**Hand-over after customer visit: miniature linear guide, a rail with one block**

The customer builds small bench machines that press inserts into plastic housings. Each machine needs a short straight guide: a rail screwed to the bed and a block carrying the tool table. A belt drives the table. They want 100,000 sets a year.

**Must fit**
- Their beds and tables follow the common 12 mm miniature size. Rail: 12 wide, 8 high, 200 long, eight M3 cap screws at 25 mm pitch, heads sunk in 6 × 4.5 mm counterbores.
- Table face 13 mm above the bed. The bed's locating shoulder is 2.5 mm high, and the block must pass over it.
- Table held by four M3 screws, 20 mm across by 15 mm along, reaching 3.5 mm in.
- Two guides lie side by side at 25 mm centres, and their blocks must pass each other.

**Must do**
- Travel at least 150 mm with the block wholly on the rail.
- Standing still: 3.5 kN pressing on the middle of the table, 1 kN pulling up, 200 N sideways at the table face.
- Running: 400 N, centred, for 10,000 km at up to 1.5 m/s.
- Push force under that load: 5 N at most.
- Play at the edge of the block's top: 0.05 mm at most.
- Moving weight without the table: under 30 g.
- Fitters take the block off the rail by hand. Nothing may fall out.

**Surroundings**
Dry indoor air, 0 to 60 °C, plastic dust. It must take oil from a syringe with the table in place.

**Cost**
Works cost under 9 euro a set.

**Our means**
We have press, moulding, turning, grinding and milling shops, with sawing and heat treatment. Suppliers cover die casting, sintering, extrusion, spring and wire work, rubber, plating, fasteners and bearing parts.

The designer's answer:

**What the loads ask for**

1. **The block rolls.** A plain slider at a friction coefficient of 0.15 needs 0.15 × 400 = 60 N, against 5 N allowed. Rolling at about 0.005 needs 2 N, which leaves room for seals.

2. **The balls circulate.** Balls in a simple cage move half the stroke, 75 mm for 150 mm of travel, so they would leave a short block. Closed loops have no such limit.

3. **Two rows of large balls, not four of small ones.** Each side of the rail gets one row of 2.381 mm (3/32 inch) balls, centred 5.6 mm above the foot and 6.15 mm from the centre line. Both raceways are gothic arches of 1.26 mm radius, 0.53 of the ball diameter. A ball can touch each at two places, at 45°, so one row resists pressing, pulling and side force.
   - With seven of eight balls loaded, 3.5 kN gives 3,500 / 2 / 7 / sin 45° = 354 N per contact. I estimate 4,000 MPa there, under the usual static limit of 4,200.
   - Contact pressure follows the cube root of force over diameter squared. Four rows of half-size balls in the same length, twice as many to a row, would at best give about the same pressure, and need four loops.
   - Seven balls in a row, six loaded, would reach about 4,200 MPa, with nothing in hand. So eight it is, and the steel body is 19.4 mm long.

**Getting the balls back inside 24 mm**

4. **The width is 24 mm.** At 25 mm centres this leaves 1 mm between passing blocks. The table screws are fixed at 20 mm across, so only 0.5 mm of steel remains outside each M3 thread. Whether that thin wall holds is still open.

5. **The return bores run through the body.** Outside tubes would cost width. Each 2.55 mm bore lies 3.6 mm outboard of its loaded row, with 1.1 mm of steel towards the raceway and 0.8 mm towards the flank. The M3 holes sit above the bores. They are drilled 5.3 mm deep with flat ends, leaving 0.8 mm; a 140° point would leave under 0.4 mm.

6. **Each loop holds 20 balls.** Its length is 2 × 19.4 + 2π × 1.8 = 50.1 mm and the balls take 47.6 mm, so there is about one ball of slack.

7. **Plastic ends turn the balls.** A closed half-turn channel cannot leave a simple mould. I split it: the end cap forms the outer wall and a return guide the inner wall. Both are acetal, which slides well and suits 0 to 60 °C. Steel caps would add over 5 g to a 26 g carriage and break the 30 g limit, besides the machining cost.
   - A scoop on the cap reaches into the rail's raceway and lifts the balls out. A 0.4 mm finger runs ahead of it in a slot in the rail. Its tip lies just behind the balls' outline, so a ball meets the turn's wall and not an edge.

**Keeping balls in and dust out**

8. **A wire holds each row when the block is off the rail.** Only 0.2 mm separates rail flank and channel, too little for a moulded keeper. A 0.4 mm spring wire runs along the middle of the row and leaves openings of 1.93 mm, smaller than a ball. On the rail it lies in a slot 0.7 mm wide, with 0.15 mm free on each side and 0.25 mm behind.

9. **Rubber seals wipe the rail.** Each lip follows the top, flanks and raceways with 0.1 mm of squeeze. It is about 0.35 mm thick and leans outward at 45°, to keep drag low. A 0.3 mm steel plate in its back carries the screw heads.

10. **Oil enters through the seal.** A 0.8 mm hole leads through the cap's port to grooves that reach both turns. The return guide is their lid.

**Low play without costly grinding**

11. **Balls are chosen to suit each pair.** The raceways stray enough to change the fit on the balls by ±0.007 mm. With one ball size for all, small enough never to bind, play at the block's edge could reach 2 × 0.014 × √2 × 12 / 6.15 = 0.08 mm. Grinding closer would strain the 9 euro aim. Each rail and body is gauged and takes balls from stock in 0.002 mm steps.

12. **The body's raceways ease outward by 0.025 mm over the last 2 mm,** so that a ball takes its load gradually.

**Making 100,000 sets a year**

- **Rail, bearing steel 100Cr6:** drawn profile, sawn, drilled, induction hardened, ground. This asks for one section throughout and holes made before hardening. The wire slot also relieves the grinding wheel.
- **Body, case-hardening steel 16MnCr5:** flat bar, sawn, milled, drilled, tapped, case hardened, ground. A 0.5 mm case from both sides would harden the 0.8 mm walls right through, so bores, threads and flanks are stopped off.
- **End cap and return guide, acetal:** injection moulded, drawn along the rail. The cap has 0.6° of draft and cored-out lumps; the guide has a flat back on the parting line.
- **Seal plate, stainless steel 304:** stamped, with coined countersinks.
- **End seal, TPU at 70 Shore A:** moulded onto the plate and keyed through six holes.
- **Retaining wire, stainless spring steel 301:** cut and bent in one plane.
- **Bought:** 40 bearing-steel balls, and four M1.6 × 8 countersunk screws with thread lock.

**Order of assembly**

1. Gauge the raceways and choose the balls.
2. Lay four greased balls in each cap and push the return guide onto its pegs.
3. Push one cap onto the body. Fill the bores and raceways with 32 greased balls.
4. Push on the second cap.
5. Spring both wires into the caps.
6. Fit the seals and tighten the screws to 0.04 N m.
7. Slide the carriage onto the rail. Cones at the ends of the raceways lead in the seals and balls.

**Check against the brief**

- **Bed and table:** met. Rail 200 × 12 × 8 mm with eight M3 screw holes at 25 mm pitch and 6 × 4.5 mm counterbores, table face at 13 mm, underside 3 mm above the bed and so 0.5 mm over its shoulder, M3 threads 20 × 15 mm apart and 3.5 mm deep.
- **Blocks passing:** met, 24 mm wide.
- **Travel:** met, 200 − 30 = 170 mm.
- **Pressing, 3.5 kN:** about 4,000 MPa against 4,200, or 4,100 if the side force acts too, an estimate; to be tested.
- **Pulling, 1 kN:** met. Each contact takes 1,000 / 14 / sin 45° = 101 N. Near a rail end one rail screw may carry it all; tightened to 1 N m it clamps with about 1 / (0.2 × 0.003) = 1,670 N.
- **Sideways, 200 N:** met. With the tilt from the table's height, the worst contact takes about 45 N. One rail screw's friction, 0.15 × 1,670 = 250 N, holds the rail; if the full pull acts too, its neighbours or the bed's shoulder must help.
- **Life:** to be tested. With an estimated rating of 2.8 kN for 50 km, (2,800 / 400)³ × 50 = 17,000 km.
- **Push force:** about 2 N rolling and 1 N seal drag; to be tested.
- **Speed, 1.5 m/s:** to be tested.
- **Play:** to be tested along the whole rail. With 0.004 mm of play aimed at on the balls, and balls half a step small, 2 × 0.005 × √2 × 12 / 6.15 = 0.028 mm up and down at the edge, and less sideways.
- **Moving weight:** met, about 26 g.
- **Nothing falls out:** met, 1.93 mm openings, widening to 2.1 mm at the mouths of the body's raceways, against 2.381 mm balls.
- **Dust and temperature:** to be tested.
- **Oil with the table on:** met, through either end.
- **Cost:** not costed; parts and work must be priced against the 9 euro before release. Moulded ends, sorted balls, a plain wire and a drawn rail profile serve it.

**Trade-offs and open points**

- The wall beside each M3 thread is thin, so table screws must stay at about 1 N m. A tightening test must show that the wall bears this, and the customer must be asked to keep to it.
- A side force at the table also tilts the block, so it uses up more capacity than one level with the balls.
- The rail has no stops. The machine must limit the travel; we have yet to ask the customer whether it does.
- Rail and body are not stainless and need their oil film.
- The seals are the only guard; heavy chips need a cover.

design.py (build123d, millimetres) builds the pieces and their assembly, and ends with product, the parts list, where each made piece names the folder of its shop programs. Its other words: bodies: what moves as one, the first standing still; joins: how the copies of a body hold; joints: a tree, each at 0 in the pose drawn; flexible: thin and springy; order: each copy with the way it comes from, and how far; show: about six seconds of the product at work; stands: false if it is held, hung or bolted down; mounted: what a wall, door or bench holds; comes_out: pulls right out; part_of: the larger machine; carries: the load of its use; yearly: how many are made in a year; spec: the ratings, loads, sizes and flows of such a product; tolerances: datums, sizes and fits that matter, by piece.

FILE: design.py
"""Miniature linear guide: a 12 mm rail and one carriage on two loops of balls.

Each piece is drawn upright, with x along the rail and z = 0 in the plane of the balls.
"""
from math import cos, radians, sin, tan

from build123d import *


# Rail: mini rail 12, for M3 cap screws
RAIL_L, RAIL_W, RAIL_H = 200, 12, 8
RAIL_CHAMFER = 0.3
RAIL_HOLES, RAIL_PITCH, RAIL_HOLE_D = 8, 25, 3.5
CBORE_D, CBORE_DEPTH = 6, 4.5
MARK_Y, MARK_W = -4, 0.8  # groove in the foot, along the reference side
RAIL_TOP = 2.4  # above the balls
RAIL_FOOT = RAIL_TOP - RAIL_H
SLOT_Y, SLOT_W = 4, 0.7  # floor and width of the wire's slot, narrow so that the balls bear beside its edges
ENTRY_D, ENTRY_ANGLE, ENTRY_L = 3.1, 30, 1  # cone that leads seals and balls into each raceway

# Ball circuit
BALL_D = 2.381  # 3/32 inch
ROW_Y = 6.15  # centre of the loaded row
ROW_BALLS, BALL_PITCH = 8, 2.45  # in each straight; two more lie in each turn
CONTACT_ANGLE = 45
ARCH_R = 0.53 * BALL_D  # gothic arch
BALL_PLAY = 0.002  # at each of the four contacts, set by the choice of balls
TURN_R, PATH_D, BORE_D = 1.8, 2.7, 2.55  # moulded turns and drilled return bores
MOUTH_D = 2.95  # lead-in at the ends of raceways and bores
TURN_Y = ROW_Y + TURN_R
RETURN_Y = TURN_Y + TURN_R

CARRIAGE_L, CARRIAGE_W = 30, 24
HEIGHT, BED_GAP = 13, 3
BODY_L = 19.4
BODY_TOP, BODY_BOTTOM = RAIL_FOOT + HEIGHT, RAIL_FOOT + BED_GAP
CHANNEL_W, ROOF, ROOT_R = 12.4, 3, 0.5
BAND_H, BAND_STEP = 6, 0.15  # ground reference band on each flank
LEG_CHAMFER, TOP_CHAMFER, MOUTH_CHAMFER = 0.4, 0.2, 0.1
RELIEF_W, RELIEF_DEPTH = 14, 0.3  # between the two table pads
CROWN, CROWN_L = 0.025, 2  # the raceways ease outward at both ends, so that a ball takes its load gradually
RACE_DRILL = 2.1  # the raceways before grinding
TABLE_X, TABLE_Y = 15, 20
TABLE_THREAD = {"d": 3, "pitch": 0.5, "depth": 3.5, "drilled": 5.3, "point": 180}  # flat over the return bore
END_THREAD = {"d": 1.6, "pitch": 0.35, "depth": 3.4, "drilled": 4.7}
DRILL_POINT = 140
TAP_LEAD = 2  # pitches, beyond the full thread
SCREW_Y, SCREW_Z = 6.2, 4.7
PEG_Y, PEG_HOLE_D, PEG_HOLE_DEPTH = 3.5, 1.5, 1.8

# End cap
CAP_T, CAP_W = 4.2, 23.6
CAP_TOP, CAP_BOTTOM = BODY_TOP - 0.6, BODY_BOTTOM + 0.1
DRAFT = 0.6  # degrees
SCOOP_R, SCOOP_TIP = 0.95, 2.1
FINGER_W, FINGER_TIP = 0.4, 0.8  # runs ahead of the scoop in the rail's slot, its tip behind the balls
PEG_D, PEG_L, PEG_CHAMFER = 1.54, 1.3, 0.3  # a push fit in the return guide and in the body
SCREW_HOLE_D = 1.8
OIL_PORT_D, OIL_RING_D, OIL_W, OIL_FLOOR = 1.4, 2.4, 1, 1.4
CORE_OUTS = [(3, 4.9, 2.6, 1.8), (9.5, 4, 2.4, 3.4)]  # y, z, width, height
CORE_DEPTH, CORE_R = 1.8, 0.5
GATE_ROOM, GATE_ROOM_H = 0.5, 2.4  # closed pocket for the gate mark on the return guide's end

# Return guide
GUIDE_T = 0.8
GUIDE_TOP, GUIDE_BOTTOM, NOSE_R = 6.1, -1.7, 1
NICK_Y, NICK_R = 1.2, 0.35  # in the edge that faces the rail
GUIDE_PLAY = 0.1  # a side, in the cap's recess

# End seal
SEAL_T = (CARRIAGE_L - BODY_L) / 2 - CAP_T
WEB_T, SEAL_R, PAD_R = 0.7, 0.7, 0.25
PAD_GAP, NOTCH_W, NOTCH_T = 1, 3.6, 0.95  # the pads stand clear of the rail and of the screw heads
LIP_ROOT, LIP_ANGLE, LIP_RELIEF, LIP_T = 0.45, 45, 0.65, 0.3
LIP_SQUEEZE = 0.1  # on the rail
TAB_GAP = 0.1  # round the tab in the rail's unground slot
NEEDLE_D = 0.8  # oil inlet
PLATE_T, PLATE_INSET, PLATE_GAP = 0.3, 0.5, 0.9  # steel plate in its back, on which the screws seat
ANCHORS = [(8.2, -0.8), (8.2, 1.8), (3, 4.7)]  # y, z of the holes through which the rubber keys into the plate
ANCHOR_D, ANCHOR_HEAD_D = 0.8, 1.15

# Retaining wire
WIRE_D, WIRE_Y, WIRE_R = 0.4, 4.45, 1
FINGER_Y = WIRE_Y + WIRE_D / 2  # it lies on the backs of the caps' fingers
GROOVE_W, GROOVE_DEPTH = 0.5, 0.45  # the seal plate covers the groove and locks the hook in
GROOVE_X = CAP_T - GROOVE_DEPTH  # floor of its groove in the cap
HOOK_Y, HOOK_ANGLE, HOOK_L = 10.3, 45, 1.5

# End screw: ISO 7046 M1.6 x 8, tightened to 0.04 N m
SCREW_L = 8
HEAD_D, HEAD_H = 3, 0.96
HEAD_X = 1  # top of the head, above the cap
SEAT_R = END_THREAD["d"] / 2 + HEAD_H  # its cone, carried on up to that height
CROSS_L, CROSS_W, CROSS_DEPTH = 1.7, 0.4, 0.8

FROM_BELOW = (Align.CENTER, Align.MIN)
FROM_ABOVE = (Align.CENTER, Align.MAX)


def pair(y, z=0):
    """A place in a cross-section and its mirror image."""
    return [(y, z), (-y, z)]


def raceways(stock=0):
    """The room of both ball rows: four arcs each, two in the rail and two in the body."""
    centres = PolarLocations(ARCH_R - BALL_D / 2 - BALL_PLAY, 4, CONTACT_ANGLE).local_locations
    with BuildSketch() as rows:
        Circle(BALL_D)
        for centre in centres:
            with Locations(centre):
                Circle(ARCH_R - stock, mode=Mode.INTERSECT)
    return [rows.sketch.moved(Location(place)) for place in pair(ROW_Y)]


def rail_section(stock=0):
    """The rail's profile, with any grinding stock on its faces and raceways."""
    with BuildSketch() as section:
        with Locations((0, RAIL_TOP - RAIL_H / 2)):
            Rectangle(RAIL_W + 2 * stock, RAIL_H + 2 * stock)
        chamfer(section.vertices(), RAIL_CHAMFER + 2 * stock)
        add(raceways(stock), mode=Mode.SUBTRACT)
        with Locations(pair(ROW_Y)):
            SlotOverall(2 * (ROW_Y - SLOT_Y), SLOT_W, mode=Mode.SUBTRACT)
        with Locations((MARK_Y, RAIL_FOOT - MARK_W / 2)):
            SlotCenterToCenter(MARK_W, MARK_W, rotation=90, mode=Mode.SUBTRACT)
    return section.sketch


def body_section():
    with BuildSketch() as section:
        with Locations((0, BODY_BOTTOM)):
            Rectangle(CARRIAGE_W, BODY_TOP - BODY_BOTTOM, align=FROM_BELOW)
        with Locations((0, ROOF)):
            RectangleRounded(CHANNEL_W, HEIGHT, ROOT_R, align=FROM_ABOVE, mode=Mode.SUBTRACT)
        with Locations((0, BODY_TOP - RELIEF_DEPTH)):
            RectangleRounded(RELIEF_W, HEIGHT, ROOT_R, align=FROM_BELOW, mode=Mode.SUBTRACT)
        with Locations(pair(CARRIAGE_W - BAND_STEP, BODY_TOP - BAND_H)):
            RectangleRounded(CARRIAGE_W, HEIGHT, ROOT_R, align=FROM_ABOVE, mode=Mode.SUBTRACT)
        chamfer(section.vertices().group_by(Axis.Y)[0], LEG_CHAMFER)
        left, _, _, right = section.vertices().group_by(Axis.Y)[-1].sort_by(Axis.X)
        chamfer([left, right], TOP_CHAMFER)
        add(raceways(), mode=Mode.SUBTRACT)
    return section.sketch


def point_length(d, point=DRILL_POINT):
    return d / 2 * tan(radians(90 - point / 2))


def blind_hole(d, depth, pitch=0, drilled=None, point=DRILL_POINT):
    """A chamfered hole down from z = 0; with a pitch, a full thread and its run-out over a deeper core hole."""
    r, core, drilled = d / 2, (d - pitch) / 2, drilled or depth
    core_hole = [(core, -depth - TAP_LEAD * pitch), (core, -drilled)] if pitch else []
    with BuildPart() as hole:
        with BuildSketch(Plane.XZ):
            Polygon((0, 0), (r + MOUTH_CHAMFER, 0), (r, -MOUTH_CHAMFER), (r, -depth), *core_hole,
                    (0, -drilled - point_length(2 * core, point)), align=None)
        revolve(axis=Axis.Z)
    return hole.part


def make_rail():
    section = rail_section()
    with BuildPart() as rail:
        with BuildSketch(Plane.YZ):
            add(section)
        extrude(amount=RAIL_L / 2, both=True)
        # The ends are chamfered, and the raceways coned, to lead the carriage on
        for plane, width in ((Plane.XY, RAIL_W), (Plane.XZ, RAIL_H)):
            with BuildSketch(Plane((0, 0, RAIL_TOP - RAIL_H / 2), plane.x_dir, plane.z_dir)) as outline:
                Rectangle(RAIL_L, width)
                chamfer(outline.vertices(), RAIL_CHAMFER)
            extrude(amount=RAIL_W, both=True, mode=Mode.INTERSECT)
        for way in (1, -1):
            with BuildSketch(Plane.YZ.offset(way * RAIL_L / 2)), Locations(pair(ROW_Y)):
                Circle(ENTRY_D / 2)
            extrude(amount=-way * ENTRY_L, taper=ENTRY_ANGLE, mode=Mode.SUBTRACT)
        with Locations((0, 0, RAIL_TOP)), GridLocations(RAIL_PITCH, 0, RAIL_HOLES, 1):
            CounterBoreHole(RAIL_HOLE_D / 2, CBORE_D / 2, CBORE_DEPTH)
    return rail.part


def make_carriage_body():
    section = body_section()
    with BuildPart() as body:
        with BuildSketch(Plane.YZ):
            add(section)
        extrude(amount=BODY_L / 2, both=True)
        with Locations((0, 0, BODY_TOP)), GridLocations(TABLE_X, TABLE_Y, 2, 2):
            add(blind_hole(**TABLE_THREAD), mode=Mode.SUBTRACT)
        for way in (1, -1):
            for side, raceway in zip((1, -1), raceways()):
                with BuildSketch(Plane.YZ.offset(way * (BODY_L / 2 - CROWN_L))):
                    add(raceway)
                extrude(amount=2 * CROWN_L, dir=(way * CROWN_L, side * CROWN, 0), mode=Mode.SUBTRACT)
            with Locations(Plane((way * BODY_L / 2, 0, 0), x_dir=(0, way, 0), z_dir=(way, 0, 0))):
                with Locations(pair(RETURN_Y)):
                    CounterSinkHole(BORE_D / 2, MOUTH_D / 2, counter_sink_angle=90)
                with Locations(pair(ROW_Y)):
                    CounterSinkHole(RACE_DRILL / 2, MOUTH_D / 2, counter_sink_angle=90)
                with Locations(pair(SCREW_Y, SCREW_Z)):
                    add(blind_hole(**END_THREAD), mode=Mode.SUBTRACT)
                with Locations(pair(PEG_Y, SCREW_Z)):
                    add(blind_hole(PEG_HOLE_D, PEG_HOLE_DEPTH), mode=Mode.SUBTRACT)
    return body.part


def turns(open_inside=False):
    """Both half turns of the ball path; open inside, they leave a mould along x."""
    with BuildPart() as path:
        with BuildSketch(Plane.YZ):
            with Locations((ROW_Y, 0)):
                Circle(PATH_D / 2)
                if open_inside:
                    Rectangle(TURN_R, PATH_D, align=(Align.MIN, Align.CENTER))
        revolve(axis=Axis((0, TURN_Y, 0), (0, 0, 1)), revolution_arc=180)
        mirror(about=Plane.XZ)
    return path.part


def guide_blank(play=0):
    """The return guide's bridge and half-round noses; with play, its recess in the cap."""
    with BuildPart() as blank:
        with BuildSketch(Plane.XY.offset(GUIDE_BOTTOM - play)):
            with Locations((0, TURN_Y), (0, -TURN_Y)):
                Circle(NOSE_R + play)
            split(bisect_by=Plane.YZ)
        extrude(amount=ROOF - GUIDE_BOTTOM + 2 * play)
        with BuildSketch(Plane.YZ):
            with Locations((0, (ROOF + GUIDE_TOP) / 2)):
                Rectangle(2 * (TURN_Y + NOSE_R + play), GUIDE_TOP - ROOF + 2 * play)
        extrude(amount=GUIDE_T)
    return blank.part


def cap_recesses():
    """What is sunk into the cap's inner face."""
    # Oil grooves: from the port, round the pegs and screws and down behind the noses into both turns
    with BuildPart() as grooves:
        with BuildSketch(Plane.YZ):
            with Locations((0, SCREW_Z)):
                SlotCenterToCenter(2 * TURN_Y, OIL_W)
            with Locations(pair(PEG_Y, SCREW_Z) + pair(SCREW_Y, SCREW_Z)):
                Circle(OIL_RING_D / 2)
            with Locations(pair(TURN_Y)):
                Rectangle(OIL_W, SCREW_Z, align=FROM_BELOW)
        extrude(amount=OIL_FLOOR)
    with BuildPart() as gate_room:
        with BuildSketch(Plane.YZ), Locations((0, (ROOF + GUIDE_TOP) / 2)):
            Rectangle(2 * (TURN_Y + NOSE_R + GATE_ROOM), GATE_ROOM_H)
        extrude(amount=GUIDE_T)
    return [turns(open_inside=True), guide_blank(GUIDE_PLAY), grooves.part, gate_room.part]


def make_end_cap():
    with BuildPart() as cap:
        with BuildSketch(Plane.YZ) as outline:
            with Locations((0, CAP_BOTTOM)):
                Rectangle(CAP_W, CAP_TOP - CAP_BOTTOM, align=FROM_BELOW)
                Rectangle(CHANNEL_W, ROOF - CAP_BOTTOM, align=FROM_BELOW, mode=Mode.SUBTRACT)
            fillet(outline.vertices().group_by(Axis.Y)[1], ROOT_R)
            soles, *_, top = outline.vertices().group_by(Axis.Y)
            chamfer(soles + top, LEG_CHAMFER)
        extrude(amount=CAP_T, taper=DRAFT)
        # Scoops, which reach into the rail's raceways
        with BuildSketch(Plane.YZ.offset(SCOOP_TIP)):
            with Locations(pair(ROW_Y)):
                Circle(SCOOP_R)
        extrude(amount=CAP_T - SCOOP_TIP, taper=DRAFT)
        # Their fingers carry the turn's wall on, so that a ball meets the wall and no edge
        with BuildSketch(Plane.YZ.offset(FINGER_TIP)):
            with Locations(pair((FINGER_Y + ROW_Y) / 2)):
                Rectangle(ROW_Y - FINGER_Y, FINGER_W)
        extrude(amount=GROOVE_X - FINGER_TIP)
        add(cap_recesses(), mode=Mode.SUBTRACT)
        # Pegs, which line the cap and its guide up with the body's raceways and bores
        with BuildSketch(Plane.YZ.offset(OIL_FLOOR)):
            with Locations(pair(PEG_Y, SCREW_Z)):
                Circle(PEG_D / 2)
        extrude(amount=-OIL_FLOOR - PEG_L)
        chamfer(cap.edges().group_by(Axis.X)[0], PEG_CHAMFER)
        # Outer face: screw holes, oil port, core-outs and wire grooves
        with Locations(Plane.YZ.offset(CAP_T)):
            with Locations(pair(SCREW_Y, SCREW_Z)):
                Hole(SCREW_HOLE_D / 2)
            with Locations((0, SCREW_Z)):
                Hole(OIL_PORT_D / 2, CAP_T - OIL_FLOOR)
        with BuildSketch(Plane.YZ.offset(CAP_T)):
            for y, z, width, height in CORE_OUTS:
                with Locations(pair(y, z)):
                    RectangleRounded(width, height, CORE_R)
        extrude(amount=-CORE_DEPTH, taper=DRAFT, mode=Mode.SUBTRACT)
        ramp = (CAP_W / 2 - HOOK_Y) * tan(radians(HOOK_ANGLE))
        with BuildSketch() as groove:
            Polygon((0, WIRE_Y), (CAP_T, WIRE_Y), (CAP_T, CAP_W / 2), (GROOVE_X - ramp, CAP_W / 2),
                    (GROOVE_X, HOOK_Y), (GROOVE_X, FINGER_Y), (0, FINGER_Y), align=None)
            fillet(groove.vertices().group_by(Axis.X)[-2], WIRE_R - WIRE_D / 2)
            mirror(about=Plane.XZ)
        extrude(amount=GROOVE_W / 2, both=True, mode=Mode.SUBTRACT)
    return cap.part


def make_return_guide():
    with BuildPart() as guide:
        add(guide_blank())
        add(turns(), mode=Mode.SUBTRACT)
        # The bridge is the lid of the oil grooves; only the screws and the cap's pegs pass through it
        with Locations(Plane.YZ.offset(GUIDE_T)):
            with Locations(pair(SCREW_Y, SCREW_Z)):
                Hole(SCREW_HOLE_D / 2)
            with Locations(pair(PEG_Y, SCREW_Z)):
                Hole(PEG_HOLE_D / 2)
            with Locations(pair(NICK_Y, ROOF)):
                Hole(NICK_R)
    return guide.part


def make_seal_plate():
    with BuildPart() as plate:
        with BuildSketch(Plane.YZ) as outline:
            with Locations((0, (CAP_TOP + CAP_BOTTOM) / 2)):
                Rectangle(CAP_W - 2 * PLATE_INSET, CAP_TOP - CAP_BOTTOM - 2 * PLATE_INSET)
            Rectangle(RAIL_W + 2 * PLATE_GAP, 2 * (RAIL_TOP + PLATE_GAP), mode=Mode.SUBTRACT)
            fillet(outline.vertices(), ROOT_R)
        extrude(amount=PLATE_T)
        with Locations(Plane.YZ.offset(HEAD_X)):
            with Locations(pair(SCREW_Y, SCREW_Z)):
                CounterSinkHole(SCREW_HOLE_D / 2, SEAT_R, counter_sink_angle=90)
            with Locations((0, SCREW_Z)):
                Hole(SCREW_HOLE_D / 2)
        with Locations(Plane((0, 0, 0), x_dir=(0, -1, 0), z_dir=(-1, 0, 0))):
            with Locations([place for y, z in ANCHORS for place in pair(y, z)]):
                CounterSinkHole(ANCHOR_D / 2, ANCHOR_HEAD_D / 2, counter_sink_angle=90)
    return plate.part


def lip_slope(start, end, gap):
    """The rail's head with its raceways, a gap larger all round at x = start, closing in at the lip's angle."""
    with BuildPart() as slope:
        with BuildSketch(Plane.YZ.offset(start)), Locations((0, RAIL_TOP + gap)):
            Rectangle(RAIL_W + 2 * gap, RAIL_H, align=FROM_ABOVE)
        extrude(amount=end - start, taper=LIP_ANGLE)
        with Locations(Plane.YZ.offset((start + end) / 2)), Locations(pair(ROW_Y)):
            r = BALL_D / 2 - gap
            Cone(r, r + (end - start) * tan(radians(LIP_ANGLE)), end - start, mode=Mode.SUBTRACT)
    return slope.part


def lip_relief():
    return lip_slope(0, SEAL_T - LIP_T, LIP_RELIEF)


def make_end_seal():
    with BuildPart() as seal:
        with BuildSketch(Plane.YZ):
            with Locations((0, CAP_BOTTOM)):
                RectangleRounded(CAP_W, CAP_TOP - CAP_BOTTOM, SEAL_R, align=FROM_BELOW)
        slab = extrude(amount=SEAL_T)
        fillet(seal.edges().group_by(Axis.X)[-1], PAD_R)
        # A thin web round the rail and a notch at each screw head leave three pads
        with BuildSketch(Plane.YZ.offset(WEB_T)):
            Rectangle(RAIL_W + 2 * PAD_GAP, 2 * (RAIL_TOP + PAD_GAP))
        with BuildSketch(Plane.YZ.offset(NOTCH_T)):
            with Locations(pair(SCREW_Y, CAP_TOP)):
                SlotCenterToCenter(2 * (CAP_TOP - SCREW_Z), NOTCH_W, rotation=90)
        extrude(amount=SEAL_T, mode=Mode.SUBTRACT)
        # The lip leans outward all round, in the raceways too: a ridge in front, a relief behind
        add(lip_slope(WEB_T, SEAL_T, LIP_ROOT))
        add(slab, mode=Mode.INTERSECT)
        add(lip_relief(), mode=Mode.SUBTRACT)
        # Wiping edge, with a tongue in each raceway and a tab in its wire slot
        with BuildSketch(Plane.YZ) as opening:
            with Locations((0, RAIL_TOP - LIP_SQUEEZE)):
                Rectangle(RAIL_W - 2 * LIP_SQUEEZE, RAIL_H, align=FROM_ABOVE)
            chamfer(opening.vertices(), RAIL_CHAMFER - LIP_SQUEEZE / 2)
            with Locations(pair(ROW_Y)):
                Circle(BALL_D / 2 + LIP_SQUEEZE, mode=Mode.SUBTRACT)
                SlotOverall(2 * (ROW_Y - SLOT_Y - TAB_GAP), SLOT_W - 2 * TAB_GAP, mode=Mode.SUBTRACT)
        extrude(amount=SEAL_T, mode=Mode.SUBTRACT)
        with Locations(Plane.YZ.offset(HEAD_X)):
            with Locations(pair(SCREW_Y, SCREW_Z)):
                CounterSinkHole(SCREW_HOLE_D / 2, SEAT_R, counter_sink_angle=90)
            with Locations((0, SCREW_Z)):
                Hole(NEEDLE_D / 2)
        add(make_seal_plate(), mode=Mode.SUBTRACT)
    return seal.part


def wire_path():
    """The wire's centre line: along the ball row, across both caps, and hooked in behind them."""
    end = BODY_L / 2 + GROOVE_X + WIRE_D / 2
    knee = HOOK_Y + WIRE_D / 2 * tan(radians(HOOK_ANGLE / 2))
    tip_x, tip_y = end - HOOK_L * sin(radians(HOOK_ANGLE)), knee + HOOK_L * cos(radians(HOOK_ANGLE))
    with BuildLine() as path:
        FilletPolyline((-tip_x, tip_y), (-end, knee), (-end, WIRE_Y), (end, WIRE_Y), (end, knee), (tip_x, tip_y),
                       radius=WIRE_R)
    return path.wire()


def make_retaining_wire():
    path = wire_path()
    with BuildPart() as wire:
        with BuildSketch(Plane(path @ 0, z_dir=path % 0)):
            Circle(WIRE_D / 2)
        sweep(path=path)
    return wire.part


def make_ball():
    with BuildPart() as ball:
        Sphere(BALL_D / 2)
    return ball.part


def make_end_screw():
    r = END_THREAD["d"] / 2
    with BuildPart() as screw:
        with BuildSketch(Plane.XZ):
            Polygon((0, 0), (0, -SCREW_L), (r, -SCREW_L), (r, -HEAD_H), (HEAD_D / 2, HEAD_D / 2 - r - HEAD_H),
                    (HEAD_D / 2, 0), align=None)
        revolve(axis=Axis.Z)
        chamfer(screw.edges().sort_by(Axis.Z)[0], END_THREAD["pitch"] / 2)
        for plane in (Plane.XZ, Plane.YZ):
            with BuildSketch(plane):
                Polygon((-CROSS_L / 2, 0), (-CROSS_W, -CROSS_DEPTH), (CROSS_W, -CROSS_DEPTH), (CROSS_L / 2, 0), align=None)
            extrude(amount=CROSS_W / 2, both=True, mode=Mode.SUBTRACT)
    return screw.part


def copies(piece, first, last):
    return [f"{piece}-{n}" for n in range(first, last + 1)]


ON_BACK = Location((0, 0, BODY_TOP), (180, 0, 0))
SIDES = [ON_BACK, ON_BACK * Rot(Z=180)]
ENDS = [side * Pos(X=BODY_L / 2) for side in SIDES]
SCREWS = [end * Pos(CAP_T + HEAD_X, y, z) * Rot(Y=90) for end in ENDS for y, z in pair(SCREW_Y, SCREW_Z)]
TURN_BALLS = [end * Pos(Y=y) * Rot(Z=angle) * Pos(X=TURN_R) for end in ENDS for y in (TURN_Y, -TURN_Y) for angle in (45, -45)]
STRAIGHT_BALLS = [ON_BACK * place for y in (RETURN_Y, ROW_Y) for place in GridLocations(BALL_PITCH, 2 * y, ROW_BALLS, 2)]
BALLS = copies("Ball", 1, len(TURN_BALLS + STRAIGHT_BALLS))
STROKE = RAIL_L - CARRIAGE_L
RUN_OFF = (RAIL_L + CARRIAGE_L) / 2
# Each ground raceway is gauged over a ball. The four together stray +-0.02 across, which +-0.007 on the balls takes up
RACEWAY_PLACES = [{"at": [0, y, z], "d": 2 * ARCH_R, "position": 0.01, "ra": 0.2} for y, z in pair(ROW_Y)]

if __name__ == "__main__":
    cap, guide, plate, seal = make_end_cap(), make_return_guide(), make_seal_plate(), make_end_seal()
    wire, ball, screw = make_retaining_wire(), make_ball(), make_end_screw()
    assembly = Compound(children=[
        ON_BACK * make_rail(),  # Rail-1
        ON_BACK * make_carriage_body(),  # Carriage body-1
        *[end * guide for end in ENDS],  # Return guide
        *[end * cap for end in ENDS],  # End cap
        *[end * Pos(X=CAP_T) * plate for end in ENDS],  # Seal plate
        *[end * Pos(X=CAP_T) * seal for end in ENDS],  # End seal
        *[side * wire for side in SIDES],  # Retaining wire
        *[place * screw for place in SCREWS],  # End screw
        *[place * ball for place in TURN_BALLS + STRAIGHT_BALLS],  # Ball
    ])

product = {
    "name": "Miniature linear guide, 12 mm rail with carriage",
    "yearly": 100000,
    "pieces": {
        "Rail": {"folder": "rail", "material": "bearing steel 100Cr6", "finish": "ground steel"},
        "Carriage body": {"folder": "carriage_body", "material": "case-hardening steel 16MnCr5", "finish": "ground steel"},
        "End cap": {"folder": "end_cap", "material": "acetal (POM)", "finish": "#35a07c plastic"},
        "Return guide": {"folder": "return_guide", "material": "acetal (POM)", "finish": "#35a07c plastic"},
        "Seal plate": {"folder": "seal_plate", "material": "stainless steel 304", "finish": "stainless steel"},
        "End seal": {"folder": "end_seal", "material": "TPU", "finish": "#dc3540 plastic"},  # urethane rubber, 70 Shore A
        "Retaining wire": {"folder": "retaining_wire", "material": "stainless spring steel 301",
                           "finish": "stainless steel", "flexible": True},
        # Grade 10, stocked in gauges 0.002 apart over +-0.01; each rail and body is measured and takes the gauge that suits
        "Ball": {"bought": f"BALL {BALL_D}", "material": "bearing steel 100Cr6", "finish": "polished steel"},
        "End screw": {"bought": "countersunk cross-recess screw ISO 7046 M1.6x8, precoated with thread lock",
                      "material": "stainless steel 304", "finish": "stainless steel",
                      "threads": [{"male": True, "d": END_THREAD["d"], "pitch": END_THREAD["pitch"],
                                   "from": [0, 0, -HEAD_H], "to": [0, 0, -SCREW_L]}]},
    },
    "bodies": {
        "rail": ["Rail-1"],
        "carriage": ["Carriage body-1", *copies("Return guide", 1, 2), *copies("End cap", 1, 2), *copies("End seal", 1, 2),
                     *copies("Seal plate", 1, 2), *copies("Retaining wire", 1, 2), *copies("End screw", 1, 4), *BALLS],
    },
    "joins": [[wire, cap, "snap"] for wire in copies("Retaining wire", 1, 2) for cap in copies("End cap", 1, 2)]
    + [[f"End cap-{n}", other, "press"] for n in (1, 2) for other in (f"Return guide-{n}", "Carriage body-1")]
    + [[f"End seal-{n}", f"Seal plate-{n}", "overmould"] for n in (1, 2)],
    # The rail has no stops: the carriage works over STROKE, and has left the rail at either end of the range.
    "joints": [{"name": "travel", "type": "slide", "on": "rail", "moves": "carriage", "at": [0, 0, BODY_TOP],
                "axis": [1, 0, 0], "range": [-RUN_OFF, RUN_OFF], "comes_out": True}],
    "order": [
        *[{"group": f"seal {n}", "steps": [  # the rubber is moulded onto its plate
            {"put": [f"Seal plate-{n}"]},
            {"put": [f"End seal-{n}"], "from": [way, 0, 0], "travel": 10}]} for n, way in ((1, 1), (2, -1))],
        # Grease holds the balls until the wires are on.
        {"group": "front end", "steps": [
            {"put": ["End cap-1"]},
            *[{"put": [ball], "from": [-1, 0, 0], "travel": 10} for ball in BALLS[:4]],
            {"put": ["Return guide-1"], "from": [-1, 0, 0], "travel": 10}]},
        {"group": "rear end", "steps": [
            {"put": ["End cap-2"]},
            *[{"put": [ball], "from": [1, 0, 0], "travel": 10} for ball in BALLS[4:8]],
            {"put": ["Return guide-2"], "from": [1, 0, 0], "travel": 10}]},
        {"group": "carriage", "steps": [
            {"put": ["Carriage body-1"]},
            {"put": ["@front end"], "from": [1, 0, 0], "travel": 10},
            *[{"put": [ball], "from": [-1, 0, 0], "travel": 25} for ball in reversed(BALLS[8:])],
            {"put": ["@rear end"], "from": [-1, 0, 0], "travel": 10},
            {"put": ["Retaining wire-1"], "path": [[0, 7, 0], [0, 0, 3]]},
            {"put": ["Retaining wire-2"], "path": [[0, -7, 0], [0, 0, 3]]},
            {"put": ["@seal 1"], "from": [1, 0, 0], "travel": 10},
            {"put": copies("End screw", 1, 2), "from": [1, 0, 0], "travel": 10},
            {"put": ["@seal 2"], "from": [-1, 0, 0], "travel": 10},
            {"put": copies("End screw", 3, 4), "from": [-1, 0, 0], "travel": 10}]},
        {"put": ["Rail-1"]},
        {"put": ["@carriage"], "from": [-1, 0, 0], "travel": RUN_OFF + 10},
    ],
    "show": [
        {"move": {"travel": STROKE / 2}, "seconds": 1.2},
        {"move": {"travel": -STROKE / 2}, "seconds": 2},
        {"move": {"travel": -RUN_OFF}, "seconds": 1.3},
        {"move": {"travel": 0}, "seconds": 1.5},
    ],
    "stands": False,
    "mounted": ["Rail-1"],
    "part_of": "linear axis of a small machine",
    "carries": [{"on": ["Carriage body-1"], "newtons": 2800, "way": [0, 0, 1]}],  # dynamic rating, for 50 km
    "tolerances": {
        "Rail": {"general": "ISO 2768-mK", "datums": [[0, 0, RAIL_FOOT], [0, -RAIL_W / 2, RAIL_FOOT / 2]],
                 "features": [{"at": [0, 0, RAIL_TOP], "place": 0.02}, {"at": [0, RAIL_W / 2, RAIL_FOOT / 2], "place": 0.02},
                              *RACEWAY_PLACES,
                              *[{"at": [place.position.X, 0, RAIL_FOOT + 1], "d": RAIL_HOLE_D, "position": 0.2}
                                for place in GridLocations(RAIL_PITCH, 0, RAIL_HOLES, 1)]]},
        "Carriage body": {"general": "ISO 2768-fH",
                          "datums": [[0, TABLE_Y / 2, BODY_TOP], [0, -CARRIAGE_W / 2, SCREW_Z], [BODY_L / 2, 0, SCREW_Z]],
                          "features": [*RACEWAY_PLACES,
                                       *[{"at": [way * (BODY_L - PEG_L) / 2, y, z], "size": "H11", "position": 0.05}
                                         for way in (1, -1) for y, z in pair(PEG_Y, SCREW_Z)]]},
        "End cap": {"datums": [[0, RETURN_Y, SCREW_Z], *[[0, y, z] for y, z in pair(PEG_Y, SCREW_Z)]],
                    "features": [{"at": [0, y, z], "d": PEG_D, "size": [-0.035, 0.035]} for y, z in pair(PEG_Y, SCREW_Z)]},
    },
    "spec": {
        "size": [RAIL_L, CARRIAGE_W, HEIGHT],
        "grams": 158,
        "celsius": [-10, 80],
        "mates": [["Rail-1", "mini rail 12"], ["Carriage body-1", "mini block 12"]],
        "work": [{"drive": "travel", "by": "finger", "out": "travel", "travel": STROKE}],
        # Static rating, which holds for a force through the middle of the ball rows: pressing, pulling and sideways.
        "loads": [{"on": "Carriage body-1", "newtons": 3900, "way": way, "at": at} for way, at in (
            ([0, 0, 1], [0, 0, 0]), ([0, 0, -1], [0, 0, 0]), ([0, 1, 0], [0, BAND_STEP - CARRIAGE_W / 2, BODY_TOP]))],
    },
}
